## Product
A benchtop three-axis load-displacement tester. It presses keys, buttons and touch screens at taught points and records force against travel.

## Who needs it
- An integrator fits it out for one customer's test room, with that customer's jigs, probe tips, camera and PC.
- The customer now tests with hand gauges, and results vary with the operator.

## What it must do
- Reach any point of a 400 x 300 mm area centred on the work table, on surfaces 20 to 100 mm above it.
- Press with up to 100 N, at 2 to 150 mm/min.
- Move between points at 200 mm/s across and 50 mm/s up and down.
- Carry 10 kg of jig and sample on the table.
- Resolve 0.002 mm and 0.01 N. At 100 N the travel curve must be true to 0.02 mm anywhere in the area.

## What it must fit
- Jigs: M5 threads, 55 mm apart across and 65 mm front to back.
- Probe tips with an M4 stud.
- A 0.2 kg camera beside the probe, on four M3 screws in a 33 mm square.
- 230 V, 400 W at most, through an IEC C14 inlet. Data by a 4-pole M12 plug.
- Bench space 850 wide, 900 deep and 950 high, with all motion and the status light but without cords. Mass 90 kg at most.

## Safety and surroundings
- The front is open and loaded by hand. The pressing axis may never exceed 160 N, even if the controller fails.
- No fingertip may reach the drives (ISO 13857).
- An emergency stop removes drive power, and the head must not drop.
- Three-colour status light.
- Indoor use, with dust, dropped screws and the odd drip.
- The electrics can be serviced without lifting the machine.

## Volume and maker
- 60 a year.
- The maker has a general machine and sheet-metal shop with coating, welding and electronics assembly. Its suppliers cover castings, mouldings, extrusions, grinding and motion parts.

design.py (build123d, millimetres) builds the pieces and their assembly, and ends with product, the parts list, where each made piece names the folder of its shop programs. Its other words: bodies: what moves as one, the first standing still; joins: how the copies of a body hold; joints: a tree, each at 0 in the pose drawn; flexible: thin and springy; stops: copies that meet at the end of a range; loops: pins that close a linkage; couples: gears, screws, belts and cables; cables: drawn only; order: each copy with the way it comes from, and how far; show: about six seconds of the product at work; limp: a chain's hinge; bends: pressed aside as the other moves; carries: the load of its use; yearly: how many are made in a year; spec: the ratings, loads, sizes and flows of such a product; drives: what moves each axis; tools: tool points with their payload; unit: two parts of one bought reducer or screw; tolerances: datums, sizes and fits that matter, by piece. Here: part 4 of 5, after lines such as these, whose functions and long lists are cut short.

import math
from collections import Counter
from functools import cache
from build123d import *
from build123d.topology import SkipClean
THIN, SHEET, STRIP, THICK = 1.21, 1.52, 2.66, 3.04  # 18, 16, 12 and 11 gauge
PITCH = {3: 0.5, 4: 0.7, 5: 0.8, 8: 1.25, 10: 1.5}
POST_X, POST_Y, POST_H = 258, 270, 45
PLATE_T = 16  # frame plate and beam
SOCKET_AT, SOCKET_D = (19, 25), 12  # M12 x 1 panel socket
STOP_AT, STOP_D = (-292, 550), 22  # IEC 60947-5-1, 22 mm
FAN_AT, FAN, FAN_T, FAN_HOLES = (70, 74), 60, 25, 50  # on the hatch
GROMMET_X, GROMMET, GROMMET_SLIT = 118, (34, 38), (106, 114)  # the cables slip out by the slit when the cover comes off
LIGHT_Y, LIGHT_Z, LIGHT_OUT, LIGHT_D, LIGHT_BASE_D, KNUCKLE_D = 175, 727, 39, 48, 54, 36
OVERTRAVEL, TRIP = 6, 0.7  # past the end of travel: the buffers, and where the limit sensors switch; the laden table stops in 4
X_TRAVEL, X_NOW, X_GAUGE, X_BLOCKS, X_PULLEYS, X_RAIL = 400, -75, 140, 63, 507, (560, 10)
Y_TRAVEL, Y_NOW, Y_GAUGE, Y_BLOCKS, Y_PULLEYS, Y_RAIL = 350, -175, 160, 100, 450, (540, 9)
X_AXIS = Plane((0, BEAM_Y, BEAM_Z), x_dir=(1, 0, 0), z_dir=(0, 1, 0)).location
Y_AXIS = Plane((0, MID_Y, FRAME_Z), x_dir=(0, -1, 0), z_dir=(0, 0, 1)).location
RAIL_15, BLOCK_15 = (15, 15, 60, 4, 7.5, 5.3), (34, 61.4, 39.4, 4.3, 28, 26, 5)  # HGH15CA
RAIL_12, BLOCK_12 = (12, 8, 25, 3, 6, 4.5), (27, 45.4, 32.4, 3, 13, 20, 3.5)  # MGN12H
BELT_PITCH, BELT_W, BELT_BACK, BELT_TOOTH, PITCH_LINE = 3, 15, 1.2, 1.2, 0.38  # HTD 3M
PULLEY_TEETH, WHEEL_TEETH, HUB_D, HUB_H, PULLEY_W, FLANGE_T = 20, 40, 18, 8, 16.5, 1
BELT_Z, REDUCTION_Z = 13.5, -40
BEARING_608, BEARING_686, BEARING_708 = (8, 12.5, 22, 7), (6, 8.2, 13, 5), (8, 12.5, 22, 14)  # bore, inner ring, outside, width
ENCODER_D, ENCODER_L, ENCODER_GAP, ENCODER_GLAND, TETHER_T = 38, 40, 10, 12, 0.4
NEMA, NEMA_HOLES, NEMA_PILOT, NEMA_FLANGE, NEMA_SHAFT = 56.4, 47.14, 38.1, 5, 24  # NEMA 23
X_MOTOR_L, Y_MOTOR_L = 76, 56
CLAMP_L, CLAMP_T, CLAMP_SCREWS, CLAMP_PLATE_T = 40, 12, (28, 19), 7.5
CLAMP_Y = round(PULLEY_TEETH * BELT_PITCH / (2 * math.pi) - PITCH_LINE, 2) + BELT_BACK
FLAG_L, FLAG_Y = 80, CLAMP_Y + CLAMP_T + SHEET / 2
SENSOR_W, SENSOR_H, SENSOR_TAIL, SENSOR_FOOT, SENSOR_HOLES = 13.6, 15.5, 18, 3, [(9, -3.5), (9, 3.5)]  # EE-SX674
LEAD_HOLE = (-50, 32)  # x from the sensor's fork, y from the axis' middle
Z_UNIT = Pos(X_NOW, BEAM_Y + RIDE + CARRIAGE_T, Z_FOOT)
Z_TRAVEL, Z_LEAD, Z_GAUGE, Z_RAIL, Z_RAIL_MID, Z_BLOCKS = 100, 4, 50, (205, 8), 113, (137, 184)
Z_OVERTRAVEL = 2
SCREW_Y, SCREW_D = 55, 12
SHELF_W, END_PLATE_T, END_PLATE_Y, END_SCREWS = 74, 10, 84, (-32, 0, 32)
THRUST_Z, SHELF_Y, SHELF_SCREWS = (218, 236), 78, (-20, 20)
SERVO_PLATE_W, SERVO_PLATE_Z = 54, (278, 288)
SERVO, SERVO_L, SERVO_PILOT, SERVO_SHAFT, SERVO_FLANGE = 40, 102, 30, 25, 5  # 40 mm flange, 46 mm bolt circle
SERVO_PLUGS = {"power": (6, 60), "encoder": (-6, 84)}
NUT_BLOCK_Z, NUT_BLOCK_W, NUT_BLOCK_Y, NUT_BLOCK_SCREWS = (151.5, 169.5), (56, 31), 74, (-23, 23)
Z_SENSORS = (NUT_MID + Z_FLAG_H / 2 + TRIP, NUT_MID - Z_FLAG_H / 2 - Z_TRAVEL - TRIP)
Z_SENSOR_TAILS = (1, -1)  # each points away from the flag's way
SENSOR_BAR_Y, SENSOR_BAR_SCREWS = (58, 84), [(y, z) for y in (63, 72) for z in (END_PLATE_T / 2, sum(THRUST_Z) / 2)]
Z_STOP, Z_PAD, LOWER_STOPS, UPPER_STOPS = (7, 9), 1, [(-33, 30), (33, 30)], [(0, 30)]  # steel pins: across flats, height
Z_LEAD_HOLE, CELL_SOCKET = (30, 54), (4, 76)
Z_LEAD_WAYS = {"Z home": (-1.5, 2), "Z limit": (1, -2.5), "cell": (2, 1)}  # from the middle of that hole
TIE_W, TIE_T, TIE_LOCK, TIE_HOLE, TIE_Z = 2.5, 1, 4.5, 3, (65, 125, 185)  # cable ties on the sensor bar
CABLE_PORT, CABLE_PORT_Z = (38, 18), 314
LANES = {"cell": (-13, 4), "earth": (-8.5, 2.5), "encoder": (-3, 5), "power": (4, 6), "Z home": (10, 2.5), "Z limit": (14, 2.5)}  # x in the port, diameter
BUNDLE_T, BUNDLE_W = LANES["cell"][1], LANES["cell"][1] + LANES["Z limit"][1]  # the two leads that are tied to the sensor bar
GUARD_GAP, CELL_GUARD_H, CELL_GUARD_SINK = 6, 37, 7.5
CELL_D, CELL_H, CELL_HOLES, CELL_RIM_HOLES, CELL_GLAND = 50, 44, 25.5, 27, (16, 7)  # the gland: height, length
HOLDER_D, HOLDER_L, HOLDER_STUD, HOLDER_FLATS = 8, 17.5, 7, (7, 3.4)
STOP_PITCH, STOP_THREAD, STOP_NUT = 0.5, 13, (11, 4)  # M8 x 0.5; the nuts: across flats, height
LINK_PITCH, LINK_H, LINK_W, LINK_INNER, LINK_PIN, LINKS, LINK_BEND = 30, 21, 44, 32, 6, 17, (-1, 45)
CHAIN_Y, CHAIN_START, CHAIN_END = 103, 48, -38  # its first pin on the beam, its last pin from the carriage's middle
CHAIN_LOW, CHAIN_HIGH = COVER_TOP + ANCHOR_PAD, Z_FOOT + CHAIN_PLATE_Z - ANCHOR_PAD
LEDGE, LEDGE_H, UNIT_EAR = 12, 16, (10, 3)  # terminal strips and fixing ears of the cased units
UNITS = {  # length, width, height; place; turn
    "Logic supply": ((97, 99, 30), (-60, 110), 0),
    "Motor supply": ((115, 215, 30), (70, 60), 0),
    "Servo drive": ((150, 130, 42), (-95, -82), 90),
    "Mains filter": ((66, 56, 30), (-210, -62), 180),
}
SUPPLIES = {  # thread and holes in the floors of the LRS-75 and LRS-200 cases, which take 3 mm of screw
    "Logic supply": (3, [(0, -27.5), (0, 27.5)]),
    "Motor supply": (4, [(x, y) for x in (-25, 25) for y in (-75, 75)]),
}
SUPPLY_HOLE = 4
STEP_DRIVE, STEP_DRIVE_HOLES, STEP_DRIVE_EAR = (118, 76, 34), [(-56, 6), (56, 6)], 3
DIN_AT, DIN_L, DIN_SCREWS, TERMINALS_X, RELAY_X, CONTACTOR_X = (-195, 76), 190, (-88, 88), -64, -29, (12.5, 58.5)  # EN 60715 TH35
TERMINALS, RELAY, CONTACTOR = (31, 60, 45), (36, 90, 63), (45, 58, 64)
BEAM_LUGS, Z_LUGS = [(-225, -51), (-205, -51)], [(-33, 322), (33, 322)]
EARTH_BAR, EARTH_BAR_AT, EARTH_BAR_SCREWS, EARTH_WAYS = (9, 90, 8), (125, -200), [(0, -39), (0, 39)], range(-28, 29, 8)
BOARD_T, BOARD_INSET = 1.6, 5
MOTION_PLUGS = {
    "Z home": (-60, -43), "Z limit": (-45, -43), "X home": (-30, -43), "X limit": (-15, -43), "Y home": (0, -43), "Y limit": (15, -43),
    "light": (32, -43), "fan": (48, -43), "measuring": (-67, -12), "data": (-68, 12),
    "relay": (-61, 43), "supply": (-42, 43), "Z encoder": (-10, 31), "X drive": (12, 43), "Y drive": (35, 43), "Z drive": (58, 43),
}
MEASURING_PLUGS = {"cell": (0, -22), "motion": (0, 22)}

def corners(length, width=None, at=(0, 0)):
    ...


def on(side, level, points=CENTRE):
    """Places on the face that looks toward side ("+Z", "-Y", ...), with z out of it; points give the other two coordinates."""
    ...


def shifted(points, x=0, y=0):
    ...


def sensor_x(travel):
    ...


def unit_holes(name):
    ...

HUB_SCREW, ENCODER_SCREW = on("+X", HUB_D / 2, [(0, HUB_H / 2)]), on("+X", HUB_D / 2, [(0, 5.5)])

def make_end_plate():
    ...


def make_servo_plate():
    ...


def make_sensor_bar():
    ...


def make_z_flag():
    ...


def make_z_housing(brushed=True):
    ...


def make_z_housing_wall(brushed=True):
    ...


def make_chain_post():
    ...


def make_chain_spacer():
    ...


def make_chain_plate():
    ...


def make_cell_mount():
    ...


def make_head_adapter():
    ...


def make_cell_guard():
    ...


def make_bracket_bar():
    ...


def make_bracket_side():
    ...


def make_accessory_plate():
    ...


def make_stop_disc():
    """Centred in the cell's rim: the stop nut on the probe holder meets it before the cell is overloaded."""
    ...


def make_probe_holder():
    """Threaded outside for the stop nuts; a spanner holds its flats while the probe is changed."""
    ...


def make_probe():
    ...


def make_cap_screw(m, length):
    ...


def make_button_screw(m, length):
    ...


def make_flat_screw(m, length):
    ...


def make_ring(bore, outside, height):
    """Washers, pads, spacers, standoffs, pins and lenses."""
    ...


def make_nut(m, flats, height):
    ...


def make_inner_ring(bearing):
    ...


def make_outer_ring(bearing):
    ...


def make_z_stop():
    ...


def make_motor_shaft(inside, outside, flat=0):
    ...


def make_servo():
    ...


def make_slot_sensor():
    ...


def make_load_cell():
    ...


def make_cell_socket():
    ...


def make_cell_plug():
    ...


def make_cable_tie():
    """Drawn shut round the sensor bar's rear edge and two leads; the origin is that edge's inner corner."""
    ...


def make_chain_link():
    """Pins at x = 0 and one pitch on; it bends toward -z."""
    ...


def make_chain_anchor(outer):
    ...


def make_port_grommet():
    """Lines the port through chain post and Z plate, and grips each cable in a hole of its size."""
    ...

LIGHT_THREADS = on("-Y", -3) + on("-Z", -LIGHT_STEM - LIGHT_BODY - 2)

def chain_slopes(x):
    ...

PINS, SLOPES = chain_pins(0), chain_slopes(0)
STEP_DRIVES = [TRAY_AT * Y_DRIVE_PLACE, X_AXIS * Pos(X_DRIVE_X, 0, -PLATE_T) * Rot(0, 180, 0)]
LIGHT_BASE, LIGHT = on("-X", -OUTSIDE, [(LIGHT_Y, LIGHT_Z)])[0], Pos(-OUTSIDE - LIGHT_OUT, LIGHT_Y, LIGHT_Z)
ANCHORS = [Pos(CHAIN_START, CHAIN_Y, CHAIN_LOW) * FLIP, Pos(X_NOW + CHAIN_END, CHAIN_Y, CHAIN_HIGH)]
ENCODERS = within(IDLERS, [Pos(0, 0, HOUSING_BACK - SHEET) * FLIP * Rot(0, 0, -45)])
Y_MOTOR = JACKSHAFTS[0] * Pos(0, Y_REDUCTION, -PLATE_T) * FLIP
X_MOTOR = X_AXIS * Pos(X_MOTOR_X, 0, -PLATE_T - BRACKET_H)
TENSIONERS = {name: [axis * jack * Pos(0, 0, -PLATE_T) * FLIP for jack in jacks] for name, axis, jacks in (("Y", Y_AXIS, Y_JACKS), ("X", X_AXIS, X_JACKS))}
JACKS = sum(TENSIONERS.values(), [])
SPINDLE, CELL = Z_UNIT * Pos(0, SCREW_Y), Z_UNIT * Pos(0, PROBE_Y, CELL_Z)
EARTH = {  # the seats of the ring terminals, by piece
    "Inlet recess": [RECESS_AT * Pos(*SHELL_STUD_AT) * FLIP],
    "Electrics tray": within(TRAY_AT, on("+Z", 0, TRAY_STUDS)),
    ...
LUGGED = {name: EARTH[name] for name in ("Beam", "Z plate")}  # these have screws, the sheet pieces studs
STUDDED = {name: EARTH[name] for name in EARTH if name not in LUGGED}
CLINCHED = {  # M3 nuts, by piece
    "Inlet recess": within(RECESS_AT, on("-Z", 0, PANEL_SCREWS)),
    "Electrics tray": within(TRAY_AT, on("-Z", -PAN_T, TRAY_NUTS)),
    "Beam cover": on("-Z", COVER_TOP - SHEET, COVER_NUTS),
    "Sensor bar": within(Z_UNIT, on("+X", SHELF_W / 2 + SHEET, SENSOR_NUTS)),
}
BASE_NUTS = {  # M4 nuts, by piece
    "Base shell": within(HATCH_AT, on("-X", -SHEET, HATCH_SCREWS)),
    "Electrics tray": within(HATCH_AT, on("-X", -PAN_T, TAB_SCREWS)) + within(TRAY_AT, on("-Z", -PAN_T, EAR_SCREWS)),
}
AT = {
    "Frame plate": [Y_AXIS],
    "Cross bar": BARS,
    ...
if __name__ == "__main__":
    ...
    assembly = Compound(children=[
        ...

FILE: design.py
        *[at * make_servo_plate() for at in AT["Servo plate"]],  # Servo plate
        *[at * make_cap_screw(4, 16) for at in AT["Servo plate screw"]],  # Servo plate screw
        *[at * make_servo() for at in AT["Z motor"]],  # Z motor
        *[at * make_motor_shaft(60, SERVO_SHAFT) for at in AT["Z motor rotor"]],  # Z motor rotor
        *[at * make_cap_screw(4, 12) for at in AT["Servo screw"]],  # Servo screw
        *[at * make_end_plate() for at in AT["End plate"]],  # End plate
        *[at * make_cap_screw(4, 12) for at in AT["End plate screw"]],  # End plate screw
        *[at * make_inner_ring(BEARING_686) for at in AT["End bearing inner"]],  # End bearing inner
        *[at * make_outer_ring(BEARING_686) for at in AT["End bearing outer"]],  # End bearing outer
        *[at * make_z_stop() for at in AT["Z stop"]],  # Z stop
        *[at * make_ring(0, Z_STOP[0], Z_PAD) for at in AT["Z buffer"]],  # Z buffer
        *[at * make_cell_socket() for at in AT["Cell socket"]],  # Cell socket
        *[at * make_nut(8, 13, 4) for at in AT["Cell socket nut"]],  # Cell socket nut
        *[at * make_cell_plug() for at in AT["Cell plug"]],  # Cell plug
        *[at * make_z_flag() for at in AT["Z flag"]],  # Z flag
        *[at * make_button_screw(3, 6) for at in AT["Z flag screw"]],  # Z flag screw
        *[at * make_sensor_bar() for at in AT["Sensor bar"]],  # Sensor bar
        *[at * make_button_screw(3, 6) for at in AT["Sensor bar screw"]],  # Sensor bar screw
        *[at * make_slot_sensor() for at in AT["Z limit sensor"]],  # Z limit sensor
        *[at * make_button_screw(3, 6) for at in AT["Z sensor screw"]],  # Z sensor screw
        *[at * make_cable_tie() for at in AT["Cable tie"]],  # Cable tie
        *[at * make_z_housing() for at in AT["Z housing"]],  # Z housing
        *[at * make_z_housing_wall() for at in AT["Z housing wall"]],  # Z housing wall
        *[at * make_button_screw(3, 6) for at in AT["Z housing screw"]],  # Z housing screw
        *[at * make_chain_post() for at in AT["Chain post"]],  # Chain post
        *[at * make_cap_screw(5, 16) for at in AT["Chain post screw"]],  # Chain post screw
        *[at * make_port_grommet() for at in AT["Port grommet"]],  # Port grommet
        *[at * make_chain_spacer() for at in AT["Chain spacer"]],  # Chain spacer
        *[at * make_chain_plate() for at in AT["Chain plate"]],  # Chain plate
        *[at * make_flat_screw(4, 20) for at in AT["Chain plate screw"]],  # Chain plate screw
        *[at * make_chain_anchor(False) for at in AT["Chain fixed end"]],  # Chain fixed end
        *[at * make_chain_link() for at in AT["Chain link"]],  # Chain link
        *[at * make_chain_anchor(True) for at in AT["Chain moving end"]],  # Chain moving end
        *[at * make_button_screw(3, 8) for at in AT["Chain screw"]],  # Chain screw
        *[at * make_cell_mount() for at in AT["Cell mount"]],  # Cell mount
        *[at * make_cap_screw(4, 16) for at in AT["Mount screw"]],  # Mount screw
        *[at * make_load_cell() for at in AT["Load cell"]],  # Load cell
        *[at * make_cap_screw(4, 20) for at in AT["Cell screw"]],  # Cell screw
        *[at * make_stop_disc() for at in AT["Stop disc"]],  # Stop disc
        *[at * make_cap_screw(3, 8) for at in AT["Disc screw"]],  # Disc screw
        *[at * make_probe_holder() for at in AT["Probe holder"]],  # Probe holder
        *[at * make_nut(HOLDER_D, *STOP_NUT) for at in AT["Stop nut"]],  # Stop nut
        *[at * make_probe() for at in AT["Probe"]],  # Probe
        *[at * make_head_adapter() for at in AT["Head adapter"]],  # Head adapter
        *[at * make_cell_guard() for at in AT["Cell guard"]],  # Cell guard
        *[at * make_ring(3.2, 6, GUARD_GAP) for at in AT["Guard spacer"]],  # Guard spacer
        *[at * make_cap_screw(3, 40) for at in AT["Cell guard screw"]],  # Cell guard screw
        *[at * make_bracket_bar() for at in AT["Bracket bar"]],  # Bracket bar
        *[at * make_cap_screw(4, 25) for at in AT["Adapter screw"]],  # Adapter screw
        *[at * make_bracket_side() for at in AT["Bracket side"]],  # Bracket side
        *[at * make_cap_screw(3, 10) for at in AT["Side screw"]],  # Side screw
        *[at * make_cap_screw(4, 6) for at in AT["Accessory screw"]],  # Accessory screw
        *[at * make_accessory_plate() for at in AT["Accessory plate"]],  # Accessory plate
        *[at * make_flat_screw(3, 8) for at in AT["Accessory plate screw"]],  # Accessory plate screw
    ])


# ================================================================ product
def made(folder, kind, threads=None):
    return {"folder": folder, "material": kind[0], "finish": kind[1], **({"threads": threads} if threads else {})}


def bought(name, material, finish, grams, threads=None):
    return {"bought": name, "material": material, "finish": finish, "grams": grams, **({"threads": threads} if threads else {})}


def point(frame, x=0, y=0, z=0):
    return [round(v, 3) for v in (frame * Pos(x, y, z)).position]


def stud(m, start, end, pitch=None):
    return {"male": True, "d": m, "pitch": pitch or PITCH[m], "from": [0, 0, start], "to": [0, 0, end]}


def tapped(m, places, depth, pitch=None):
    return [{"male": False, "d": m, "pitch": pitch or PITCH[m], "from": point(at), "to": point(at, z=-depth)} for at in places]


def block_threads(rail, size):
    return tapped(rail[3], on("+Z", size[4], corners(size[5])), size[6])


def supply_threads(name):
    return tapped(SUPPLIES[name][0], on("-Z", 0, unit_holes(name)), SUPPLY_HOLE)


def every(*names):
    return [f"{name}-{k + 1}" for name in names for k in range(len(AT[name]))]


def share(k, *names, of=2):
    """The k-th equal share of each piece's copies."""
    return [copy for name in names for copy in every(name)[k * len(AT[name]) // of:(k + 1) * len(AT[name]) // of]]


def on_piece(name, places, piece):
    """The copies that sit on one piece."""
    owners = [owner for owner in places for _ in places[owner]]
    return [copy for copy, owner in zip(every(name), owners) if owner == piece]


def clinch_nuts(piece):
    return on_piece("Clinch nut", CLINCHED, piece)


def earth_points(piece):
    """Their copies, kind by kind in the order in which they are fitted."""
    rings = on_piece("Earth terminal", EARTH, piece)
    if piece in LUGGED:
        return [rings, on_piece("Earth spring washer", LUGGED, piece), on_piece("Earth screw", LUGGED, piece)]
    return [on_piece("Earth stud", STUDDED, piece), rings, on_piece("Earth nut", STUDDED, piece)]


BARE, ANODISED, BLACK = (("aluminium 6061-T6", finish) for finish in ("aluminium", "anodised aluminium", "black anodised aluminium"))
PAINTED, BLACKENED = ("steel DC01", "#c6d0d7 paint"), ("steel DC01", "blackened steel")
BARE_SHEET, STAINLESS = ("aluminium 5052-H32", "aluminium"), ("stainless steel 303", "stainless steel")
WHITE = ("aluminium 5052-H32", "#eef2f8 paint")
ROCKER = "rocker switch KCD4, 2 poles, 250 V 16 A, lit"
STOP = "emergency stop switch 22 mm, 2 NC, 24 V"
RESET = "push button switch 22 mm, 1 NO, 24 V"
STOP_PIN = "steel stop pin M3 x 10 with a urethane rubber face"
TOWER = "LED tower light 24 V 3 W, three tiers, folding base"
X_GUIDE, Y_GUIDE = (f"linear guide HGH15CA, profile rail size 15 x {rail[0]}" for rail in (X_RAIL, Y_RAIL))
Z_GUIDE = f"linear guide MGN12H, preloaded, profile rail size 12 x {Z_RAIL[0]}"
ENCODER = "incremental encoder 38 mm, hollow shaft 8, 2500 lines, 5 V"
X_STEPPER, Y_STEPPER = "stepper motor NEMA 23 x 76, 2 N m, 3 A", "stepper motor NEMA 23 x 56, 1.2 N m, 3 A"
Z_SERVO = "AC servo motor 40 mm, 100 W, 0.32 N m, 3000 rpm, with encoder and 24 V power-off brake 0.32 N m"
BALL_SCREW = "ball screw SFU1204, 12 mm, lead 4, ground, ends machined"
THRUST_PAIR = "angular contact ball bearing pair 708 DF, 8 x 22 x 14"
SHAFT_BEARING, END_BEARING = "ball bearing 608-2RS, 8 x 22 x 7", "ball bearing 686-2RS, 6 x 13 x 5"
LOGIC_SUPPLY, MOTOR_SUPPLY = "switching power supply 230 V to 24 V 3.2 A 75 W", "switching power supply 230 V to 48 V 4.4 A 200 W"
SERVO_DRIVE = "AC servo drive 230 V 100 W, 1.2 A rated, 3.6 A peak, with safe torque off, torque limit, brake and encoder outputs"
STEPPER_DRIVE, MAINS_FILTER = "stepper driver 20-50 V, 7 A peak, with input for a load encoder", "mains filter 250 V 6 A"
CHAIN = "cable chain 17 x 32, pitch 30, radius 40, with end brackets"


# ---------------------------------------------------------------- order of assembly
ABOVE, BELOW, LEFT, RIGHT, REAR, FRONT = [0, 0, 1], [0, 0, -1], [-1, 0, 0], [1, 0, 0], [0, -1, 0], [0, 1, 0]


def put(way, travel, *items):
    """One step for each item: all copies of a piece, a list of copies, or a "@group"."""
    return [{"put": every(item) if isinstance(item, str) and item in AT else [item] if isinstance(item, str) else item, "from": way, "travel": travel} for item in items]


def group(name, way, travel, steps):
    return [{"group": name, "steps": steps}, *put(way, travel, "@" + name)]


def earthed(piece, side):
    """The stud is pressed in from behind; terminals and nut go on from this side."""
    pressed, *rest = earth_points(piece)
    return put([-v for v in side], 30, pressed) + put(side, 30, *rest)


def shaft_steps(n, face, back):
    """A bearing housing with its shaft and belt pulley; even numbers are jackshafts, odd ones idlers with the encoder."""
    k, rings = n // 2, ("Shaft bearing inner", "Shaft bearing outer")
    shaft = put(face, 90, f"Pulley shaft-{n + 1}", share(2 * n + 1, *rings, of=8)) + put(back, 60, share(2 * n, *rings, of=8))
    steps = put(face, 30, f"Bearing housing-{n + 1}") + group(f"shaft {n + 1}", back, 70, shaft) + put(back, 50, f"Bearing cap-{n + 1}")
    steps += put(face, 40, f"Belt pulley-{n + 1}") + driven_in("Pulley set screw, thread lock", n)
    if n % 2:
        steps += put(back, 60, every("Cap screw")[8 + 2 * k:10 + 2 * k], share(k, "Encoder", "Encoder hub"), share(k, "Tether screw, thread lock"))
        steps += driven_in("Encoder set screw, thread lock", k)
    else:
        steps += put(back, 50, every("Cap screw")[4 * k:4 * k + 4], f"Reduction pulley-{k + 1}") + driven_in("Reduction set screw, thread lock", k)
    return group(f"shaft unit {n + 1}", back, 90, steps)


def driven_in(name, k):
    return put([round(v, 4) for v in AT[name][k].z_axis.direction], 25, every(name)[k])


def tensioner_steps(axis, back):
    steps = []
    for copy in on_piece("Tension block", TENSIONERS, axis):
        n = every("Tension block").index(copy)
        jack = put(back, 20, copy) + driven_in("Jack lock nut", n) + driven_in("Jack screw", n)
        steps += group(f"tensioner {n + 1}", back, 60, jack) + put(back, 40, share(n, "Tension block screw", of=len(JACKS)))
    return steps


def belt_axis_steps(k, face, back, end):
    axis, mount = ("Y", "Y motor plate") if k == 0 else ("X", "X motor bracket")
    motor = put(face, 30, every(f"{axis} motor", f"{axis} motor rotor", *["X motor tie screw"] * k))
    shaft_way, body_way = (back, face) if k == 0 else (face, back)
    motor += put(shaft_way, 40, f"Motor pulley-{k + 1}") + driven_in("Motor set screw, thread lock", k)
    motor += group(f"{axis} motor mount", shaft_way, 50, put(shaft_way, 50, mount, share(k, "Motor clinch nut"))) + put(body_way, 90, share(k, "Motor screw"))
    return [
        *shaft_steps(2 * k, face, back), *shaft_steps(2 * k + 1, face, back),
        *group(f"{axis} motor unit", back, 100, motor),
        *put(back, 70, share(k, "Housing washer", "Bracket washer"), share(k, "Housing screw", "Bracket screw")),
        *tensioner_steps(axis, back),
        # Laid over the pulleys and jacked, the long belt to 60 N a run and the reduction belt to 35, which the motor's shaft bears;
        # then the housing or mount is screwed tight and the jack screw locked
        {"put": every(f"{axis} belt", f"{axis} reduction belt"), "in_place": "wound"},
        *put(face, 40, share(k, "Belt clamp"), share(k, "Sensor flag")),
        {"put": share(k, "Clamp plate"), "path": [[-3, 0, 0] if k == 0 else [0, 0, 3], [40 * v for v in face]]},
        *put(RIGHT if k == 0 else BELOW, 25, share(k, "Clamp screw")),
        *[{"put": [f"Limit sensor-{2 * k + n + 1}"], "path": [[s * 8 * v for v in end], [40 * v for v in face]]} for n, s in enumerate((1, -1))],
        *put(face, 40, share(k, "Sensor screw"), f"{axis} rail", f"{axis} rail screw"),
        *put(end, 620, share(0, f"{axis} rail block"), share(1, f"{axis} rail block")),
    ]


def column_steps(name, k, outside, inside):
    column = put(inside, 20, name, share(3 - k, "Buffer", of=4)) + put(BELOW, 30, share(k, "Column dowel"))
    return group(name.lower(), outside, 50, column) + put(outside, 50, share(k, "Beam screw"))


SHELL_STEPS = [
    *put(ABOVE, 30, "Base shell"), *put(LEFT, 20, on_piece("Base clinch nut", BASE_NUTS, "Base shell")), *put(BELOW, 20, "Skirt lug"),
    *group("recess", RIGHT, 60, put(RIGHT, 20, "Inlet recess", clinch_nuts("Inlet recess")) + put(LEFT, 30, "Earth stud-1")),
    *group("panel", LEFT, 50, put(LEFT, 30, "Inlet panel") + earthed("Inlet panel", RIGHT)),
    *put(LEFT, 50, "Panel screw", every("Mains switch", "Switch rocker"), "Mains inlet", "Data socket", "Rating plate", "Rating rivet"),
    *put(RIGHT, 30, "Socket nut", *earth_points("Inlet recess")[1:]),
    *put(ABOVE, 70, "Blanking plug", "Stop shroud", "Emergency stop button"), *put(BELOW, 150, "Stop contacts", "Reset contacts"), *put(FRONT, 30, "Reset button"),
]
TRAY_M4_NUTS = on_piece("Base clinch nut", BASE_NUTS, "Electrics tray")
TRAY_STEPS = [
    *put(ABOVE, 20, "Electrics tray"), *put(LEFT, 20, TRAY_M4_NUTS[:2]), *put(BELOW, 20, TRAY_M4_NUTS[2:], "Board standoff", clinch_nuts("Electrics tray")),
    *earthed("Electrics tray", ABOVE),
    *put(ABOVE, 60, *[every(name, name + " terminals") for name in UNITS], "Unit screw, thread lock"),
    *put(BELOW, 20, "Logic supply screw, thread lock", "Motor supply screw, thread lock"),
    *put(ABOVE, 60, share(0, "Stepper drive", "Stepper drive terminals"), share(0, "Drive screw"), "DIN rail", "DIN screw"),
    *put(ABOVE, 60, "Terminal block", "Safety relay", "Contactor", "Motion board", "Measuring board", "Board screw"),
    *group("hatch", RIGHT, 40, put(LEFT, 30, "Service hatch") + earthed("Service hatch", LEFT) + put(LEFT, 40, "Fan") + put(RIGHT, 20, "Fan screw")),
    *put(RIGHT, 20, "Tab screw"),
]
Z_STEPS = [
    *put(FRONT, 30, "Z plate", "Z rail", "Z rail screw"),
    *put(BELOW, 240, every("Z rail block")[1::2], every("Z rail block")[::2]),
    *put(REAR, 30, "Chain post"), *put(FRONT, 30, "Chain post screw", "Port grommet", *earth_points("Z plate")),
    *put(FRONT, 60, "Z slide", "Slide screw"),
    *group("thrust block", FRONT, 80, put(BELOW, 20, "Thrust block", share(2, "Z stop", "Z buffer", of=3))), *put(REAR, 30, "Thrust block screw"),
    # The end bearing is pressed on by its inner ring while the bare screw stands on the anvil; its outer ring slides into the end plate later.
    *group("screw", BELOW, 340, put(ABOVE, 130, every("Ball screw", "Ball nut")) + put(BELOW, 20, every("End bearing inner", "End bearing outer"))
           + put(ABOVE, 130, "Nut housing") + put(BELOW, 160, "Nut flange screw")),
    *put(ABOVE, 170, every("Thrust bearing inner", "Thrust bearing outer"), "Thrust cap", "Thrust cap screw, thread lock"),
    *put(ABOVE, 170, "Thrust collar", "Lock nut, thread lock", "Coupling"), *put(FRONT, 80, "Servo plate"),
    *put(REAR, 30, "Servo plate screw"), *put(ABOVE, 140, every("Z motor", "Z motor rotor"), "Servo screw"),
    *group("end plate", BELOW, 100, put(BELOW, 30, "End plate", "Cell socket") + put(ABOVE, 20, "Cell socket nut")
           + put(ABOVE, 20, *[share(k, "Z stop", "Z buffer", of=3) for k in (0, 1)])),
    *put(REAR, 30, "End plate screw"), *put(FRONT, 60, "Nut housing screw", "Z flag", "Z flag screw"),
    *group("sensor bar", RIGHT, 40, put(RIGHT, 20, "Sensor bar", clinch_nuts("Sensor bar")) + put(LEFT, 30, "Z limit sensor", "Z sensor screw")), *put(RIGHT, 20, "Sensor bar screw"),
    *put(ABOVE, 30, "Chain spacer", "Chain plate", "Chain plate screw"),
]
HEAD_STEPS = [
    *group("cell", FRONT, 40, put(ABOVE, 50, "Load cell", "Cell mount", "Cell screw") + put(BELOW, 30, "Stop disc", "Disc screw", "Probe holder", *every("Stop nut"), "Probe")),
    *put(FRONT, 70, "Mount screw"), *put(BELOW, 12, "Cell plug"),
    *group("cell guard", REAR, 40, put(BELOW, 60, "Head adapter", "Guard spacer", "Cell guard", "Cell guard screw")),
    *group("side bracket", REAR, 60, put(RIGHT, 20, "Bracket bar", "Bracket side", "Side screw") + put(LEFT, 20, "Accessory screw")
           + put(FRONT, 20, "Accessory plate", "Accessory plate screw")),
    *put(REAR, 40, "Adapter screw"),
]
BRIDGE_STEPS = [
    *put(FRONT, 30, "Beam"), *belt_axis_steps(1, FRONT, REAR, RIGHT),
    *put(REAR, 60, share(1, "Stepper drive", "Stepper drive terminals"), share(1, "Drive screw"), "Wire saddle", "Wire saddle screw", *earth_points("Beam")),
    *put(LEFT, 300, "Left belt cover"),
    *put(FRONT, 50, "Right belt cover", "Belt cover screw", "X carriage", "Carriage screw", share(1, "Clamp fixing screw, thread lock")),
    *put(LEFT, 30, share(0, "Beam dowel")), *column_steps("Left column", 0, LEFT, RIGHT),
    *put(RIGHT, 30, share(1, "Beam dowel")), *column_steps("Right column", 1, RIGHT, LEFT),
]
ORDER = [
    *put(ABOVE, 40, "Frame plate"), *put(BELOW, 40, "Cross bar"), *put(ABOVE, 40, "Cross bar screw"),
    *belt_axis_steps(0, ABOVE, BELOW, REAR),
    *put(FRONT, 300, "Front belt cover"), *put(ABOVE, 50, "Rear belt cover", "Y belt cover screw"),
    *group("rear stop", ABOVE, 50, put(FRONT, 20, "Stop block-1", share(0, "Buffer", of=4))),
    *group("front stop", ABOVE, 50, put(REAR, 20, "Stop block-2", share(1, "Buffer", of=4))),
    *put(ABOVE, 60, "Stop block screw", "Gutter", "Gutter screw", "Earth bar", "Earth bar screw, thread lock"),
    *put(ABOVE, 60, "Saddle", "Saddle screw", share(0, "Clamp fixing screw, thread lock"), "Deck post"),
    *group("shell", ABOVE, 200, SHELL_STEPS),
    *group("bridge", ABOVE, 120, BRIDGE_STEPS), *put(BELOW, 120, "Column screw"),
    *group("bottom", BELOW, 60, put(BELOW, 20, "Bottom pan", "Tray standoff") + put(ABOVE, 20, "Tray washer", "Tray screw")),
    *put(BELOW, 20, "Pan screw", "Skirt screw"),
    *[step for k in range(1, 5) for step in group(f"foot {k}", BELOW, 40, put(ABOVE, 40, f"Foot-{k}", f"Foot nut-{k}"))],
    *group("drawer", RIGHT, 620, TRAY_STEPS), *put(RIGHT, 20, "Hatch screw"),
    *group("deck", ABOVE, 40, put(BELOW, 20, "Deck cover", "Deck rib") + earthed("Deck cover", BELOW)),
    *put(ABOVE, 40, "Deck screw", "Dust lip", "Slot frame", "Slot screw", "Riser", "Riser screw", "Table", "Table screw"),
    *group("beam cover", REAR, 160, put(BELOW, 20, "Beam cover", clinch_nuts("Beam cover")) + earthed("Beam cover", BELOW)),
    *put(ABOVE, 20, share(0, "Cover screw")), *put(BELOW, 20, share(1, "Cover screw")),
    *put(ABOVE, 40, "Grommet", "Chain fixed end", share(0, "Chain screw"), "Chain guard", "Guard screw"),
    *group("Z unit", FRONT, 150, Z_STEPS + put(BELOW, 30, "Chain moving end", share(1, "Chain screw"))),
    *put(FRONT, 100, "Z plate screw"), *put(REAR, 40, "Tail screw"),
    *[{"put": [link], "in_place": "threaded"} for link in every("Chain link")],  # the links snap onto each other's pins
    {"put": every("Cable tie"), "in_place": "tied"},
    *group("Z hood", FRONT, 120, put(RIGHT, 20, "Z housing", "Z housing wall") + earthed("Z housing", BELOW)),
    *put(LEFT, 20, share(0, "Z housing screw")), *put(RIGHT, 20, share(1, "Z housing screw")),
    *put(LEFT, 60, "Left strip", share(0, "Strip screw"), "Light base", "Light screw"), *put(RIGHT, 20, "Right strip", share(1, "Strip screw")),
    *put(FRONT, 60, "Light body"), *put(REAR, 40, "Light pivot screw"),
    *put(BELOW, 30, "Green lens", "Light ring-1", "Amber lens", "Light ring-2", "Red lens", "Light cap"), *put(BELOW, 150, "Light tie screw"),
    *HEAD_STEPS,
]


# ---------------------------------------------------------------- cables
def laid(d, corner_points, body="frame", frame=Location()):
    """Points and directions of a cable that runs straight between corners and rounds them at four diameters."""
    at = [Vector(point(frame, *p)) for p in corner_points]
    legs = [b - a for a, b in zip(at, at[1:])]
    room = [leg.length * (0.9 if k in (0, len(legs) - 1) else 0.48) for k, leg in enumerate(legs)]
    through = [(at[0], legs[0])]
    for k, corner in enumerate(at[1:-1]):
        reach = min(max(4 * d * math.tan(math.radians(legs[k].get_angle(legs[k + 1])) / 2), d), room[k], room[k + 1])
        through += [(corner - legs[k].normalized() * reach, legs[k]), (corner + legs[k + 1].normalized() * reach, legs[k + 1])]
    return [[body, [round(v, 2) for v in p], [round(v, 3) for v in way.normalized()]] for p, way in [*through, (at[-1], legs[-1])]]


def cable(d, corner_points, then=(), colour="black"):
    return {"d": d, "finish": f"{colour} rubber", "through": [*laid(d, corner_points), *then]}


def over(start, z, *via):
    """Up from a terminal to height z, and on through plan points."""
    return [start, *[(p[0], p[1], z) for p in (start, *via)]]


def jumper(d, start, end, z, *via, colour="black"):
    return cable(d, [*over(start, z, *via, end), end], colour=colour)


def terminal(unit, x):
    return point(AT[unit][0], x, (LEDGE - UNITS[unit][0][1]) / 2, LEDGE_H)


def y_drive(x):
    return point(STEP_DRIVES[0], x, (LEDGE - STEP_DRIVE[1]) / 2, LEDGE_H)


def x_drive(x, z):
    """Down from height z into the X drive's terminal strip."""
    return over(point(STEP_DRIVES[1], x, -STEP_DRIVE[1] / 2, LEDGE_H / 2), z)[::-1]


def rail_terminal(name, size, x, side, k=0):
    """Side -1 looks toward the supplies, side 1 toward the left wall."""
    return point(AT[name][k], x, side * (size[1] - LEDGE) / 2, 30)


def mains(x, side=-1):
    return rail_terminal("Terminal block", TERMINALS, x, side)


def relay(x, side=-1):
    return rail_terminal("Safety relay", RELAY, x, side)


def contactor(k, x, side=-1):
    return rail_terminal("Contactor", CONTACTOR, x, side, k)


def plug(name):
    board, plugs = ("Motion board", MOTION_PLUGS) if name in MOTION_PLUGS else ("Measuring board", MEASURING_PLUGS)
    return point(AT[board][0], *plugs[name], BOARD_T)


def earth(piece, k=0):
    return [point(EARTH[piece][k], 0, y, z) for y, z in ((15, 2.5), (26, 7))]


def earth_bar(way, reach):
    """Out of one way of the earth bar, toward the operator."""
    return [point(AT["Earth bar"][0], x, EARTH_WAYS[way], EARTH_BAR[2] / 2) for x in (EARTH_BAR[0] / 2 - 2, -reach)]


def earth_wire(start, end, *via, body="frame"):
    return {"d": 2.5, "finish": "green rubber", "through": laid(2.5, [*start, *via, *end[::-1]], body)}


def column_run(x, y, low, high):
    """Up a column's channel and through its window into the beam."""
    return [(x, y, low), (x, y, high), (math.copysign(240, x), y, high)]


def link_body(k):
    return f"chain link {k + 1}" if k >= 0 else "frame"


def to_carriage(name, corner_points, inside, colour="black"):
    """On through the grommet and the chain, round the loop and through the port into the Z housing."""
    lane, d = LANES[name]
    y, side = CHAIN_Y - lane, math.copysign(60, corner_points[-1][0])
    rise = [(GROMMET_X + side, y, 712), (GROMMET_X, y, 712), (GROMMET_X, y, CHAIN_LOW), (CHAIN_START + 20, y, CHAIN_LOW)]
    links = [[link_body(k), point(at, LINK_PITCH / 2, -lane), [round(v, 3) for v in at.x_axis.direction]] for k, at in enumerate(AT["Chain link"])]
    loop = [["carriage", point(ANCHORS[1], 10, -lane), RIGHT], ["carriage", point(Z_UNIT, 12 - lane / 8, -76 - lane, 352), [0, 0.45, -0.9]]]
    port = laid(d, [(lane, -30, CABLE_PORT_Z), (lane, *inside[0]), *inside[1:]], "carriage", Z_UNIT)
    return cable(d, corner_points + rise, [*links, *loop, *port], colour)


def servo_lead(name):
    x, z = SERVO_PLUGS[name]
    y = SCREW_Y - SERVO / 2 - 5
    return [(y, CABLE_PORT_Z), (x, y, SERVO_PLATE_Z[1] + z)]

def lead_way(name):
    return shifted([Z_LEAD_HOLE], *Z_LEAD_WAYS[name])[0]


def tied_run(name, low):
    """Out of the thrust block and down the sensor bar in its ties, clear of the slide's way."""
    radius = LANES[name][1] / 2
    tied = (SHELF_W / 2 - radius, SENSOR_BAR_Y[0] + (BUNDLE_W - radius if name == "cell" else radius))
    return [(*lead_way(name), THRUST_Z[0] - 4), (*tied, TIE_Z[-1] + 7), (*tied, low)]


def z_sensor_lead(k):
    """Down through the thrust block to the upper sensor's tail, or past the lower sensor and up into its tail."""
    name = ("Z home", "Z limit")[k]
    (x, y), tail = lead_way(name), Z_SENSORS[k] + Z_SENSOR_TAILS[k] * SENSOR_TAIL
    end, turn = (SHELF_W / 2 - 4, NUT_BLOCK_Y + SHEET / 2), tail + 14 * Z_SENSOR_TAILS[k]
    down = [(23 - 4 * k, CABLE_PORT_Z), (x, 31 - 4 * k, CABLE_PORT_Z), (x, y, CABLE_PORT_Z - 10)]
    return [*down, *(tied_run(name, turn) if k else [(x, y, turn)]), (*end, turn), (*end, tail)]


def sensor_lead(axis, travel, s):
    """From a belt axis' sensor through the hole in its plate."""
    x, (back, y) = sensor_x(travel), LEAD_HOLE
    way = [(x + 16, FLAG_Y + SENSOR_W / 2, 5), (x + 10, y + 1, 7), (x + back, y, 12), (x + back, y, -PLATE_T - 10)]
    return [point(axis, s * u, v, w) for u, v, w in way]


def y_sensor_cable(s, name):
    lead = sensor_lead(Y_AXIS, Y_TRAVEL, s)
    return cable(2.5, [*lead, *over(plug(name), lead[-1][2])[::-1]])


def x_sensor_cable(s, name, y, z, via):
    down = column_run(306, y, z, 718)[1::-1]
    return cable(2.5, [*sensor_lead(X_AXIS, X_TRAVEL, s), *via, *down, (306, y + 50, z), *over(plug(name), z)[::-1]])


def mains_wires(s, colour):
    """Inlet to switch, and switch to filter."""
    inlet, switch = AT["Mains inlet"][0], AT["Mains switch"][0]
    feed = [point(inlet, 6 * s, 4, -22), point(inlet, 6 * s, 4, -40), point(switch, 6 * s, -7, -40), point(switch, 6 * s, -7, -24)]
    out = point(switch, 6 * s, 7, -24)
    return [cable(2.5, feed, colour=colour), cable(2.5, [out, *over(terminal("Mains filter", 18 + 5 * s), out[2])[::-1]], colour=colour)]


def button_lead(name, side, end, *via):
    """From a button's contact block to the safety relay."""
    start, out = (point(AT[name][0], *[v * reach for v in side], -28) for reach in (1, 2.2))
    return cable(4, [start, out, *[(*p, start[2]) for p in via], *over(end, start[2])[::-1]])


def fan_lead(s, colour):
    (x, y, z), (u, v, w) = point(AT["Fan"][0], -FAN / 2, -8, 12 + s), plug("fan")
    return cable(1.6, [(x, y, z), (x, y - 16 + s, z), *over((u, v + 1.25 * s, w), z - 4)[::-1]], colour=colour)


def x_motor_pair(k, colour):
    """One winding's two wires, k aside of the other's."""
    way = [point(X_MOTOR, 19.2, 26 - k, 8 - X_MOTOR_L), (194, 39, 625 + k), (194, 78, 625 + k), (194, 86 + k, 590), (90, 86 + k, 590), (60, 86 + k, 704), (-120, 96 + k, 704)]
    return cable(2.5, [*way, *x_drive(12 - 2 * k, 704)], colour=colour)


CELL_LOOP = [  # long enough for the whole stroke
    ["carriage", point(AT["Cell plug"][0], -14, 0, -16), [-0.7, -0.1, -0.7]], ["slide", point(CELL, -45, -5, 63), [-0.85, -0.25, -0.45]],
    ["slide", point(CELL, -95, -23, 49), [-0.9, -0.3, -0.3]], ["slide", point(CELL, -122, -30, 31), [0, 0.2, -0.95]],
    ["slide", point(CELL, -88, -12, CELL_GLAND[0] + 1), [0.9, 0.4, 0]], ["slide", point(CELL, -CELL_D / 2 - CELL_GLAND[1], 0, CELL_GLAND[0]), RIGHT],
]
ENCODER_LEADS = [[point(at, ENCODER_D / 2 + ENCODER_GLAND + r, 0, ENCODER_GAP + ENCODER_L - 7) for r in (0, 14)] for at in ENCODERS]
DATA_END = point(AT["Data socket"][0], z=-12)
Y_MOTOR_END = point(Y_MOTOR, -NEMA / 2, 0, 8 - Y_MOTOR_L)
Z_EARTH = [point(Z_UNIT.inverse(), *p) for p in earth("Z plate")]

# Supply rails
#   230 V, 4 A fuse: inlet, rocker, filter, terminal block; on to the logic supply, and through both contactors in series to the motor supply and the servo drive.
#   48 V, 4.4 A: motor supply, through the third pole of both contactors, to both stepper drives (7 A peak each for 3 A motors).
#   24 V, 3.2 A: logic supply to the motion board (sensors, light, fan, measuring board; 5 V and 3.3 V on board) and to the safety relay's contacts.
#   5 V, 0.03 A: the measuring board's own regulator, which excites the cell.
#   Earth: a star on the earth bar of the frame plate, one wire a way: inlet, panel, shell, deck cover, tray, terminal block, beam and, through the chain, Z plate.
#   Tray, beam and Z plate have a second point for the strap of their cover. The toothed rings bear on masked, bare metal.
# Loads and inputs
#   X and Y motor and encoder: their stepper drive; step, direction and alarm at the motion board's X drive and Y drive plugs.
#   Z motor and brake (one cable) and Z encoder: servo drive, through the chain; step, direction and alarm at the Z drive plug.
#   Displacement: the servo drive's encoder output, 0.001 mm a count, at the Z encoder plug; the count is latched with each force sample.
#   The give of cell and frame is mapped by pressing on a 25 mm gauge block set about the table, and taken off the curve.
#   Six slot sensors, tower light, fan: the motion board's plugs of those names. Load cell: its plug under the Z unit, through the chain to the measuring board.
#   Stop button: both channels of the safety relay. Its three contacts drop the contactors, open the servo's safe-torque-off inputs and cut the brake's 24 V.
#   Reset button: in series with both contactors' mirror contacts, from the relay's S33 to its S34. The motion board only reads the relay's NC contact.
# The leads that leave the drawer have 600 of slack to draw it out; this and the ties at the chain's end brackets and on the tray are left out
CABLES = [
    *mains_wires(-1, "brown"), *mains_wires(1, "blue"),
    earth_wire(earth_bar(4, 62), [point(AT["Mains inlet"][0], 0, -6, z) for z in (-22, -52)], (-262, 262, 96)),
    earth_wire(earth_bar(3, 68), earth("Inlet panel"), (-300, 256, 122)),
    earth_wire(earth_bar(2, 52), earth("Inlet recess"), (-280, 237, 122), (-290, 235, 55)),
    earth_wire(earth_bar(5, 40), earth("Electrics tray"), (-188, 225, 86), (-203, 196, 86)),
    earth_wire(earth_bar(6, 90), over(mains(-11), 127)),
    earth_wire(earth_bar(7, 50), earth("Deck cover"), (-175, 330, 150)),
    earth_wire(earth_bar(0, 40), earth("Beam"), (-240, 225, 96), (-280, 135, 96), (-306, 135, 96), (-306, 135, 711), (-275, 135, 711)),
    earth_wire(earth("Electrics tray", 1), earth("Service hatch"), (305, 470, 70)),
    earth_wire(earth("Beam", 1), earth("Beam cover")),
    earth_wire(earth("Z plate", 1), earth("Z housing"), body="carriage"),
    jumper(5, terminal("Mains filter", -10), mains(-8, 1), 96),
    jumper(5, mains(4), terminal("Logic supply", -35), 96),
    jumper(5, mains(6, 1), contactor(0, -15, 1), 96, (-256, 328), (-256, 383)),
    jumper(5, contactor(0, -15), contactor(1, -15), 96),
    jumper(5, contactor(1, -18, 1), terminal("Motor supply", -40), 98, (-262, 440), (-240, 482), (-130, 482), (-10, 340)),
    jumper(5, contactor(1, -10, 1), terminal("Servo drive", 67), 87, (-254, 446), (-236, 478), (-120, 478), (-36, 400)),
    jumper(5, terminal("Motor supply", -15), contactor(0, 0), 92, (0, 398), colour="red"),
    jumper(5, contactor(0, 0, 1), contactor(1, 0, 1), 103, (-224, 421), colour="red"),
    jumper(5, contactor(1, 2), y_drive(-15), 92, (110, 446), (130, 262), colour="red"),
    jumper(3, relay(14), contactor(0, 14), 86), jumper(3, contactor(0, 19), contactor(1, 16), 86),  # coils and mirror contacts
    jumper(4, terminal("Logic supply", 15), relay(6), 86, colour="red"),
    jumper(4, relay(-14), terminal("Servo drive", 52), 97, colour="red"),  # brake
    jumper(4, relay(-8), terminal("Servo drive", 58), 102, colour="yellow"),  # safe torque off
    button_lead("Stop contacts", (0, -20), relay(-6, 1), (-292, 400)),
    button_lead("Reset contacts", (-15, 0), relay(6, 1), (-325, 500)),
    jumper(4, plug("relay"), relay(-1), 104, (-100, 356)),
    jumper(4, terminal("Logic supply", 35), plug("supply"), 80, colour="red"),
    jumper(4, plug("Y drive"), y_drive(35), 82),
    jumper(4, plug("Z drive"), terminal("Servo drive", 10), 84),
    jumper(5, plug("Z encoder"), terminal("Servo drive", 25), 80, (0, 300), colour="grey"),
    jumper(4, plug("measuring"), plug("motion"), 72, colour="grey"),
    cable(4, [DATA_END, (-280, DATA_END[1], DATA_END[2]), (-255, 300, 86), (-150, 300, 86), *over(plug("data"), 86)[::-1]]),
    fan_lead(-1, "red"), fan_lead(1, "black"),
    cable(5, [Y_MOTOR_END, (Y_MOTOR_END[0], 228, Y_MOTOR_END[2]), (Y_MOTOR_END[0], 228, 90), *over(y_drive(-38), 90)[::-1]]),
    cable(4, [*ENCODER_LEADS[0], (60, 520, 60), (130, 480, 86), (260, 400, 86), *over(y_drive(10), 86)[::-1]]),
    y_sensor_cable(-1, "Y home"), y_sensor_cable(1, "Y limit"),
    cable(5, [*over(contactor(1, -6), 100, (-135, 436), (-135, 215), (-285, 160)), *column_run(-306, 127, 100, 724), *x_drive(-15, 724)], colour="red"),
    cable(4, [*over(plug("X drive"), 96, (306, 200)), *column_run(306, 136, 96, 722), *x_drive(-38, 722)]),
    x_motor_pair(0, "black"), x_motor_pair(3, "red"),
    cable(4, [*ENCODER_LEADS[1], (-185, 88, 619), (-185, 88, 708), *x_drive(38, 708)]),
    x_sensor_cable(-1, "X home", 127, 83, [(-191, 127, 718)]),
    x_sensor_cable(1, "X limit", 131, 86, [(95, 132, 619), (95, 131, 718)]),
    cable(4, [*over(plug("light"), 88, (100, 200), (-200, 190)), (-321, 180, 80), (-321, 118, 80), (-321, 118, LIGHT_Z), (-321, LIGHT_Y - 12, LIGHT_Z), point(LIGHT_BASE)]),
    to_carriage("power", [*over(terminal("Servo drive", -65), 100, (-120, 163)), (-280, 120, 88), *column_run(-315, 120, 88, 734)], servo_lead("power")),
    to_carriage("encoder", [*over(terminal("Servo drive", -55), 100, (-120, 173)), (-280, 128, 88), *column_run(-315, 128, 88, 734)], servo_lead("encoder")),
    to_carriage("earth", [*earth_bar(1, 44), (-232, 229, 92), (-275, 135, 92), *column_run(-315, 135, 92, 734), (-90, 113, 722)],
                [(22, CABLE_PORT_Z), (-15, 20, 361), (Z_LUGS[0][0], 20, 361), *Z_EARTH[::-1]], "green"),
    to_carriage("Z home", [*over(plug("Z home"), 89, (306, 170)), *column_run(306, 123, 89, 718)], z_sensor_lead(0)),
    to_carriage("Z limit", [*over(plug("Z limit"), 77, (306, 160)), *column_run(306, 118, 77, 718)], z_sensor_lead(1)),
    to_carriage("cell", [*over(plug("cell"), 80, (280, 400), (280, 240), (317, 190)), *column_run(317, 119, 80, 734)],
                [(22, CABLE_PORT_Z), (-33, 36, CABLE_PORT_Z), (-33, 81, CABLE_PORT_Z), (32, 81, 296), (*lead_way("cell"), 266),
                 *tied_run("cell", 30), (*CELL_SOCKET, 30), (*CELL_SOCKET, 16)]),
    {"d": 4, "finish": "black rubber", "through": CELL_LOOP},
]


# ---------------------------------------------------------------- motion
def link_bend(slopes, k):
    return slopes[k] - (slopes[k - 1] if k else 0)


def traverse(start, end):
    """All axes move together from one point (x, y, z) to the next, and the chain rolls along, a third of a link at a time."""
    count = max(math.ceil(abs(end[0] - start[0]) / (LINK_PITCH / 3)), 1)
    seconds, steps = max(abs(b - a) / SPEED[axis] for axis, a, b in zip("XYZ", start, end)), []
    for n in range(1, count + 1):
        x, y, z = (a + (b - a) * n / count for a, b in zip(start, end))
        slopes = chain_slopes(x)
        chain = {f"chain pin {k + 1}": round(link_bend(slopes, k) - link_bend(SLOPES, k), 3) for k in range(LINKS) if k not in FREE_PINS}
        steps.append({"move": {"X": x, "Y": y, "Z": z, **chain}, "seconds": seconds / count, "steady": True})
    return steps


def hinge(name, frame, axis, on_body="frame"):
    return {"name": name, "type": "hinge", "on": on_body, "moves": name, "at": point(frame), "axis": axis}


def belt_axis_bodies(k, axis):
    def shaft(n):
        return share(n, "Pulley shaft", "Shaft bearing inner", "Belt pulley", "Pulley set screw, thread lock", of=4)

    return {
        f"{axis} jackshaft": shaft(2 * k) + share(k, "Reduction pulley", "Reduction set screw, thread lock"),
        f"{axis} idler": shaft(2 * k + 1) + share(k, "Encoder hub", "Encoder set screw, thread lock"),
        f"{axis} rotor": every(f"{axis} motor rotor") + share(k, "Motor pulley", "Motor set screw, thread lock"),
    }


def belt_axis_couples(k, axis, sense):
    drive, idler = share(k, "Belt pulley")
    return [
        {"follows": f"{axis} jackshaft", "drive": axis, "ratio": sense * 360 / (PULLEY_TEETH * BELT_PITCH), "between": [drive, f"Clamp plate-{k + 1}"]},
        {"follows": f"{axis} idler", "drive": f"{axis} jackshaft", "between": [idler, drive], "belt": f"{axis} belt-1"},
        {"follows": f"{axis} rotor", "drive": f"{axis} jackshaft", "ratio": WHEEL_TEETH / PULLEY_TEETH,
         "between": [f"Motor pulley-{k + 1}", f"Reduction pulley-{k + 1}"], "belt": f"{axis} reduction belt-1"},
    ]


FREE_PINS = (8, 10)
X_RANGE = [s * (X_TRAVEL / 2 + OVERTRAVEL) - X_NOW for s in (-1, 1)]
Y_RANGE = [s * (Y_TRAVEL / 2 + OVERTRAVEL) + Y_NOW for s in (-1, 1)]
Z_RANGE = [-Z_TRAVEL - Z_OVERTRAVEL, Z_OVERTRAVEL]
SPEED = {"X": 200, "Y": 200, "Z": 50}
HOVER, KEY_TOP, KEY_STROKE = -65, -80, 4  # over a keyboard that stands 36 high in its jig
PARKED, KEYS = (0, 0, 0), [(-120, -240, HOVER), (50, -200, HOVER), (220, -160, HOVER)]
PRESS = [{"move": {"Z": KEY_TOP}, "seconds": 0.3}, {"move": {"Z": KEY_TOP - KEY_STROKE}, "seconds": 0.2}, {"move": {"Z": HOVER}, "seconds": 0.4}]

product = {
    "name": "Three-axis load-displacement tester (Cartesian gantry robot)",
    "yearly": 60,
    # Bought units are drawn without windings, balls and electronics; the fan's screws form their own threads, which are drawn tapped
    "pieces": {
        "Frame plate": made("frame_plate", BARE),
        "Cross bar": made("cross_bar", BARE),
        "Cross bar screw": {"bought": "ISO4762 M8x20"},
        "Deck post": bought("hexagon spacer M5 x 45, male-female", "steel", "zinc steel", 29, [stud(5, 0, -8), *tapped(5, on("+Z", POST_H), 12)]),
        "Base shell": made("base_shell", PAINTED),
        "Skirt lug": made("skirt_lug", PAINTED),
        "Skirt screw": {"bought": "ISO7380 M4x8"},
        "Blanking plug": bought("blanking plug for a 9.5 mm hole, snap-in", "PA6", "white plastic", 0.3),
        "Inlet recess": made("inlet_recess", PAINTED),
        "Inlet panel": made("inlet_panel", PAINTED),
        "Panel screw": {"bought": "ISO7380 M3x6"},
        "Mains switch": bought(ROCKER, "PA6", "black plastic", 14),
        "Switch rocker": bought(ROCKER, "PC", "#10a888 plastic", 2),
        "Mains inlet": bought("IEC C14 mains inlet 250 V 10 A with fuse T4A, snap-in", "PA6", "black plastic", 18),
        "Data socket": bought("M12 panel socket, 4 poles, keyed", "brass", "nickel", 16, [stud(SOCKET_D, 0, -12, 1)]),
        "Socket nut": {"bought": "ISO4035 M12x1"},
        "Rating plate": made("rating_plate", ("aluminium 5052-H32", "black anodised aluminium")),
        "Rating rivet": {"bought": "RIVET 2.5x2.13"},
        "Stop shroud": bought("guard ring for a 22 mm emergency stop", "PC", "#ecea3c plastic", 18),
        "Emergency stop button": bought(STOP, "PA6", "#d02a1e plastic", 25, [stud(STOP_D, 0, -14, 1.5)]),
        "Stop contacts": bought(STOP, "PA6", "black plastic", 35, tapped(STOP_D, on("+Z", 0), 14, 1.5)),
        "Reset button": bought(RESET, "PA6", "#1f5fbf plastic", 18, [stud(STOP_D, 0, -14, 1.5)]),
        "Reset contacts": bought(RESET, "PA6", "black plastic", 30, tapped(STOP_D, on("+Z", 0), 14, 1.5)),
        "Service hatch": made("service_hatch", PAINTED),
        "Hatch screw": {"bought": "ISO7380 M4x8"},
        "Tab screw": {"bought": "ISO7380 M4x8"},
        "Fan": bought("fan 60 x 25, 24 V 2 W", "PBT-GF30", "black plastic", 60, tapped(4, on("-Z", 0, corners(FAN_HOLES)), FAN_T)),
        "Fan screw": {"bought": "ISO7380 M4x12"},
        "Deck cover": made("deck_cover", PAINTED),
        "Deck rib": made("deck_rib", ("mild steel S235", PAINTED[1])),
        "Deck screw": {"bought": "ISO7380 M5x12"},
        "Dust lip": {**made("dust_lip", ("rubber NBR", "black rubber")), "flexible": True},
        "Slot frame": made("slot_frame", PAINTED),
        "Slot screw": {"bought": "ISO7380 M3x8"},
        "Gutter": made("gutter", BARE_SHEET),
        "Gutter screw": {"bought": "ISO7380 M3x6"},
        "Bottom pan": made("bottom_pan", BARE_SHEET),
        "Pan screw": {"bought": "ISO7380 M4x8"},
        "Foot": bought("levelling foot 48, rubber pad on an M10 steel stud", "steel", "black rubber", 70, [stud(10, 16, 44)]),
        "Foot nut": {"bought": "ISO4035 M10"},
        "Tray standoff": {"bought": "STANDOFF M4x16"},
        "Electrics tray": made("electrics_tray", BARE_SHEET),
        "Tray washer": bought("large washer ISO 7093, 4.3 x 12 x 1", "steel", "zinc steel", 0.8),
        "Tray screw": {"bought": "ISO7380 M4x8"},
        "Logic supply": bought(LOGIC_SUPPLY, "aluminium", "aluminium", 285, supply_threads("Logic supply")),
        "Logic supply terminals": bought(LOGIC_SUPPLY, "PA6", "black plastic", 15),
        "Motor supply": bought(MOTOR_SUPPLY, "aluminium", "aluminium", 645, supply_threads("Motor supply")),
        "Motor supply terminals": bought(MOTOR_SUPPLY, "PA6", "black plastic", 15),
        "Servo drive": bought(SERVO_DRIVE, "aluminium", "dark grey plastic", 785),
        "Servo drive terminals": bought(SERVO_DRIVE, "PA6", "black plastic", 15),
        "Mains filter": bought(MAINS_FILTER, "aluminium", "nickel", 145),
        "Mains filter terminals": bought(MAINS_FILTER, "PA6", "black plastic", 15),
        "Unit screw, thread lock": {"bought": "ISO7380 M4x8"},
        "Logic supply screw, thread lock": {"bought": "ISO7380 M3x5"},
        "Motor supply screw, thread lock": {"bought": "ISO7380 M4x5"},
        "Stepper drive": bought(STEPPER_DRIVE, "aluminium", "black paint", 265),
        "Stepper drive terminals": bought(STEPPER_DRIVE, "PA6", "green plastic", 15),
        "Drive screw": {"bought": "ISO7380 M3x8"},
        "DIN rail": bought(f"DIN rail TH35 x {DIN_L}", "steel", "zinc steel", 65),
        "DIN screw": {"bought": "ISO7380 M3x6"},
        "Terminal block": bought("terminal block L, N, PE for DIN rail, 500 V 24 A", "PA6", "grey plastic", 55),
        "Safety relay": bought("safety relay 24 V, two channels, 3 NO 250 V 6 A and 1 NC, with monitored reset", "PA6", "yellow plastic", 180),
        "Contactor": bought("mini contactor, 3 poles 400 V 9 A, 1 NC mirror contact, coil 24 V 3 W with diode", "PA6", "grey plastic", 225),
        "Clinch nut": {"bought": "CLINCH M3"},
        "Base clinch nut": {"bought": "CLINCH M4"},
        "Earth stud": {"bought": "STUD M4x12"},
        "Earth terminal": bought("toothed ring terminal M4, 1.5 mm2", "copper", "tin", 1),
        "Earth nut": {"bought": "ISO10511 M4"},
        "Earth spring washer": {"bought": "DIN137 M4"},
        "Earth screw": {"bought": "ISO4762 M4x8"},
        "Earth bar": bought("earth terminal bar, 8 ways, with locked clamping screws", "brass", "brass", 52),
        "Earth bar screw, thread lock": {"bought": "ISO4762 M4x16"},
        "Board standoff": {"bought": "STANDOFF M3x8"},
        "Motion board": made("motion_board", ("FR4", "green")),
        "Measuring board": made("measuring_board", ("FR4", "green")),
        "Board screw": {"bought": "ISO7380 M3x6"},
        "Left column": made("left_column", ANODISED),
        "Right column": made("right_column", ANODISED),
        "Column screw": {"bought": "ISO4762 M8x30"},
        "Column dowel": {"bought": "ISO2338 6x20"},
        "Beam": made("beam", ANODISED),
        "Beam screw": {"bought": "ISO4762 M8x30"},
        "Beam dowel": {"bought": "ISO2338 6x20"},
        "Left strip": made("left_strip", WHITE),
        "Right strip": made("right_strip", WHITE),
        "Strip screw": {"bought": "ISO10642 M3x8", "finish": WHITE[1]},
        "Beam cover": made("beam_cover", PAINTED),
        "Cover screw": {"bought": "ISO7380 M3x6"},
        "Grommet": bought("split cable grommet 34 x 38", "rubber", "black rubber", 2),
        "Chain guard": made("chain_guard", PAINTED),
        "Guard screw": {"bought": "ISO7380 M3x6"},
        "Wire saddle": bought("cable clip 20 x 16, latching, screw mount", "PA6", "white plastic", 2),
        "Wire saddle screw": {"bought": "ISO7380 M3x8"},
        "Left belt cover": made("left_belt_cover", PAINTED),
        "Right belt cover": made("right_belt_cover", PAINTED),
        "Belt cover screw": {"bought": "ISO7380 M3x6"},
        "Light base": bought(TOWER, "ABS", "white plastic", 45),
        "Light screw": {"bought": "ISO4762 M4x12"},
        "Light body": bought(TOWER, "ABS", "white plastic", 80, tapped(4, LIGHT_THREADS, 16)),
        "Light pivot screw": bought(TOWER, "steel", "zinc steel", 3, [stud(4, -8, -25)]),
        "Green lens": bought(TOWER, "PC", "#08cf7c plastic", 25),
        "Amber lens": bought(TOWER, "PC", "#f5ab14 plastic", 25),
        "Red lens": bought(TOWER, "PC", "#d22548 plastic", 25),
        "Light ring": bought(TOWER, "ABS", "white plastic", 6),
        "Light cap": bought(TOWER, "ABS", "white plastic", 8),
        "Light tie screw": bought(TOWER, "steel", "zinc steel", 14, [stud(4, -118, -138)]),
        "Y rail": bought(Y_GUIDE, "steel", "steel", 780),
        "X rail": bought(X_GUIDE, "steel", "steel", 810),
        "Y rail screw": {"bought": "ISO4762 M4x16"},
        "Y rail block": bought(Y_GUIDE, "steel", "steel", 180, block_threads(RAIL_15, BLOCK_15)),
        "X rail screw": {"bought": "ISO4762 M4x16"},
        "X rail block": bought(X_GUIDE, "steel", "steel", 180, block_threads(RAIL_15, BLOCK_15)),
        "Saddle screw": {"bought": "ISO4762 M4x12"},
        "Carriage screw": {"bought": "ISO4762 M4x12"},
        "Front belt cover": made("front_belt_cover", BARE_SHEET),
        "Rear belt cover": made("rear_belt_cover", BARE_SHEET),
        "Y belt cover screw": {"bought": "ISO7380 M3x6"},
        "Stop block": made("stop_block", BARE),
        "Stop block screw": {"bought": "ISO4762 M5x30"},
        "Buffer": bought("rubber buffer 15 x 10, 70 Shore A, on an M4 stud", "rubber", "black rubber", 5, [stud(4, 0, -6.4)]),
        "Bearing housing": made("bearing_housing", BLACK),
        "Housing washer": {"bought": "ISO7089 M5"},
        "Housing screw": {"bought": "ISO4762 M5x20"},
        "Tension block": made("tension_block", BARE),
        "Tension block screw": {"bought": "ISO4762 M4x16"},
        "Jack screw": {"bought": "ISO4762 M4x20"},
        "Jack lock nut": {"bought": "ISO4035 M4"},
        "Shaft bearing inner": bought(SHAFT_BEARING, "steel", "steel", 4),
        "Shaft bearing outer": bought(SHAFT_BEARING, "steel", "steel", 8),
        "Pulley shaft": made("pulley_shaft", STAINLESS),
        "Bearing cap": made("bearing_cap", BLACKENED),
        "Cap screw": {"bought": "ISO7380 M3x6"},
        "Belt pulley": bought("timing pulley HTD 3M, 20 teeth, 15 wide, bore 8", "aluminium", "aluminium", 14, tapped(4, HUB_SCREW, 5)),
        "Motor pulley": bought("timing pulley HTD 3M, 20 teeth, 15 wide, bore 8", "aluminium", "aluminium", 14, tapped(4, HUB_SCREW, 5)),
        "Reduction pulley": bought("timing pulley HTD 3M, 40 teeth, 15 wide, bore 8", "aluminium", "aluminium", 56, tapped(4, HUB_SCREW, 5)),
        "Pulley set screw, thread lock": {"bought": "ISO4026 M4x5"},
        "Motor set screw, thread lock": {"bought": "ISO4026 M4x5"},
        "Reduction set screw, thread lock": {"bought": "ISO4026 M4x5"},
        "Encoder": bought(ENCODER, "aluminium", "black paint", 85),
        "Encoder hub": bought(ENCODER, "stainless steel", "steel", 20, tapped(4, ENCODER_SCREW, 5)),
        "Encoder set screw, thread lock": {"bought": "ISO4026 M4x5"},
        "Tether screw, thread lock": {"bought": "ISO7380 M3x6"},
        "Y belt": bought("timing belt HTD 960-3M-15, 3 mm pitch", "rubber", "black rubber", 36),
        "X belt": bought("timing belt HTD 1074-3M-15, 3 mm pitch", "rubber", "black rubber", 40),
        "Y reduction belt": bought("timing belt HTD 435-3M-15, 3 mm pitch", "rubber", "black rubber", 16),
        "X reduction belt": bought("timing belt HTD 258-3M-15, 3 mm pitch", "rubber", "black rubber", 10),
        "Belt clamp": made("belt_clamp", BARE),
        "Clamp plate": bought("toothed clamp plate for a 3M-15 belt", "aluminium", "aluminium", 13,
                              tapped(3, on("+Y", CLAMP_Y, corners(*CLAMP_SCREWS, (0, BELT_Z))), CLAMP_PLATE_T)),
        "Sensor flag": made("sensor_flag", BLACKENED),
        "Clamp screw": {"bought": "ISO4762 M3x20"},
        "Clamp fixing screw, thread lock": {"bought": "ISO4762 M4x8"},
        "Limit sensor": bought("optical slot sensor EE-SX674, 24 V NPN, home and limit switch", "PBT-GF30", "black plastic", 6),
        "Sensor screw": {"bought": "ISO7380 M3x8"},
        "Y motor plate": made("y_motor_plate", BLACKENED),
        "X motor bracket": made("x_motor_bracket", BLACKENED),
        "Bracket washer": {"bought": "ISO7089 M5"},
        "Bracket screw": {"bought": "ISO4762 M5x12"},
        "Y motor": bought(Y_STEPPER, "steel", "black paint", 670),
        "Y motor rotor": bought(Y_STEPPER, "steel", "steel", 30),
        "X motor": bought(X_STEPPER, "steel", "black paint", 1010),
        "X motor rotor": bought(X_STEPPER, "steel", "steel", 38),
        "X motor tie screw": bought(X_STEPPER, "steel", "zinc steel", 0.2),
        "Motor clinch nut": {"bought": "CLINCH M4"},
        "Motor screw": {"bought": "ISO4762 M4x10"},
        "Saddle": made("saddle", BARE),
        "Riser": made("riser", BLACK),
        "Riser screw": {"bought": "ISO4762 M4x25"},
        "Table": made("table", ("aluminium 6061-T6", "grey anodised aluminium")),
        "Table screw": {"bought": "ISO4762 M5x16"},
        "X carriage": made("x_carriage", ANODISED),
        "Z plate": made("z_plate", ANODISED),
        "Z plate screw": {"bought": "ISO4762 M4x16"},
        "Tail screw": {"bought": "ISO4762 M3x16"},
        "Z rail": bought(Z_GUIDE, "steel", "steel", 133),
        "Z rail screw": {"bought": "ISO4762 M3x8"},
        "Z rail block": bought(Z_GUIDE, "steel", "steel", 54, block_threads(RAIL_12, BLOCK_12)),
        "Z slide": made("z_slide", ANODISED),
        "Slide screw": {"bought": "ISO4762 M3x10"},
        "Nut housing": made("nut_housing", BARE),
        "Nut housing screw": {"bought": "ISO4762 M5x16"},
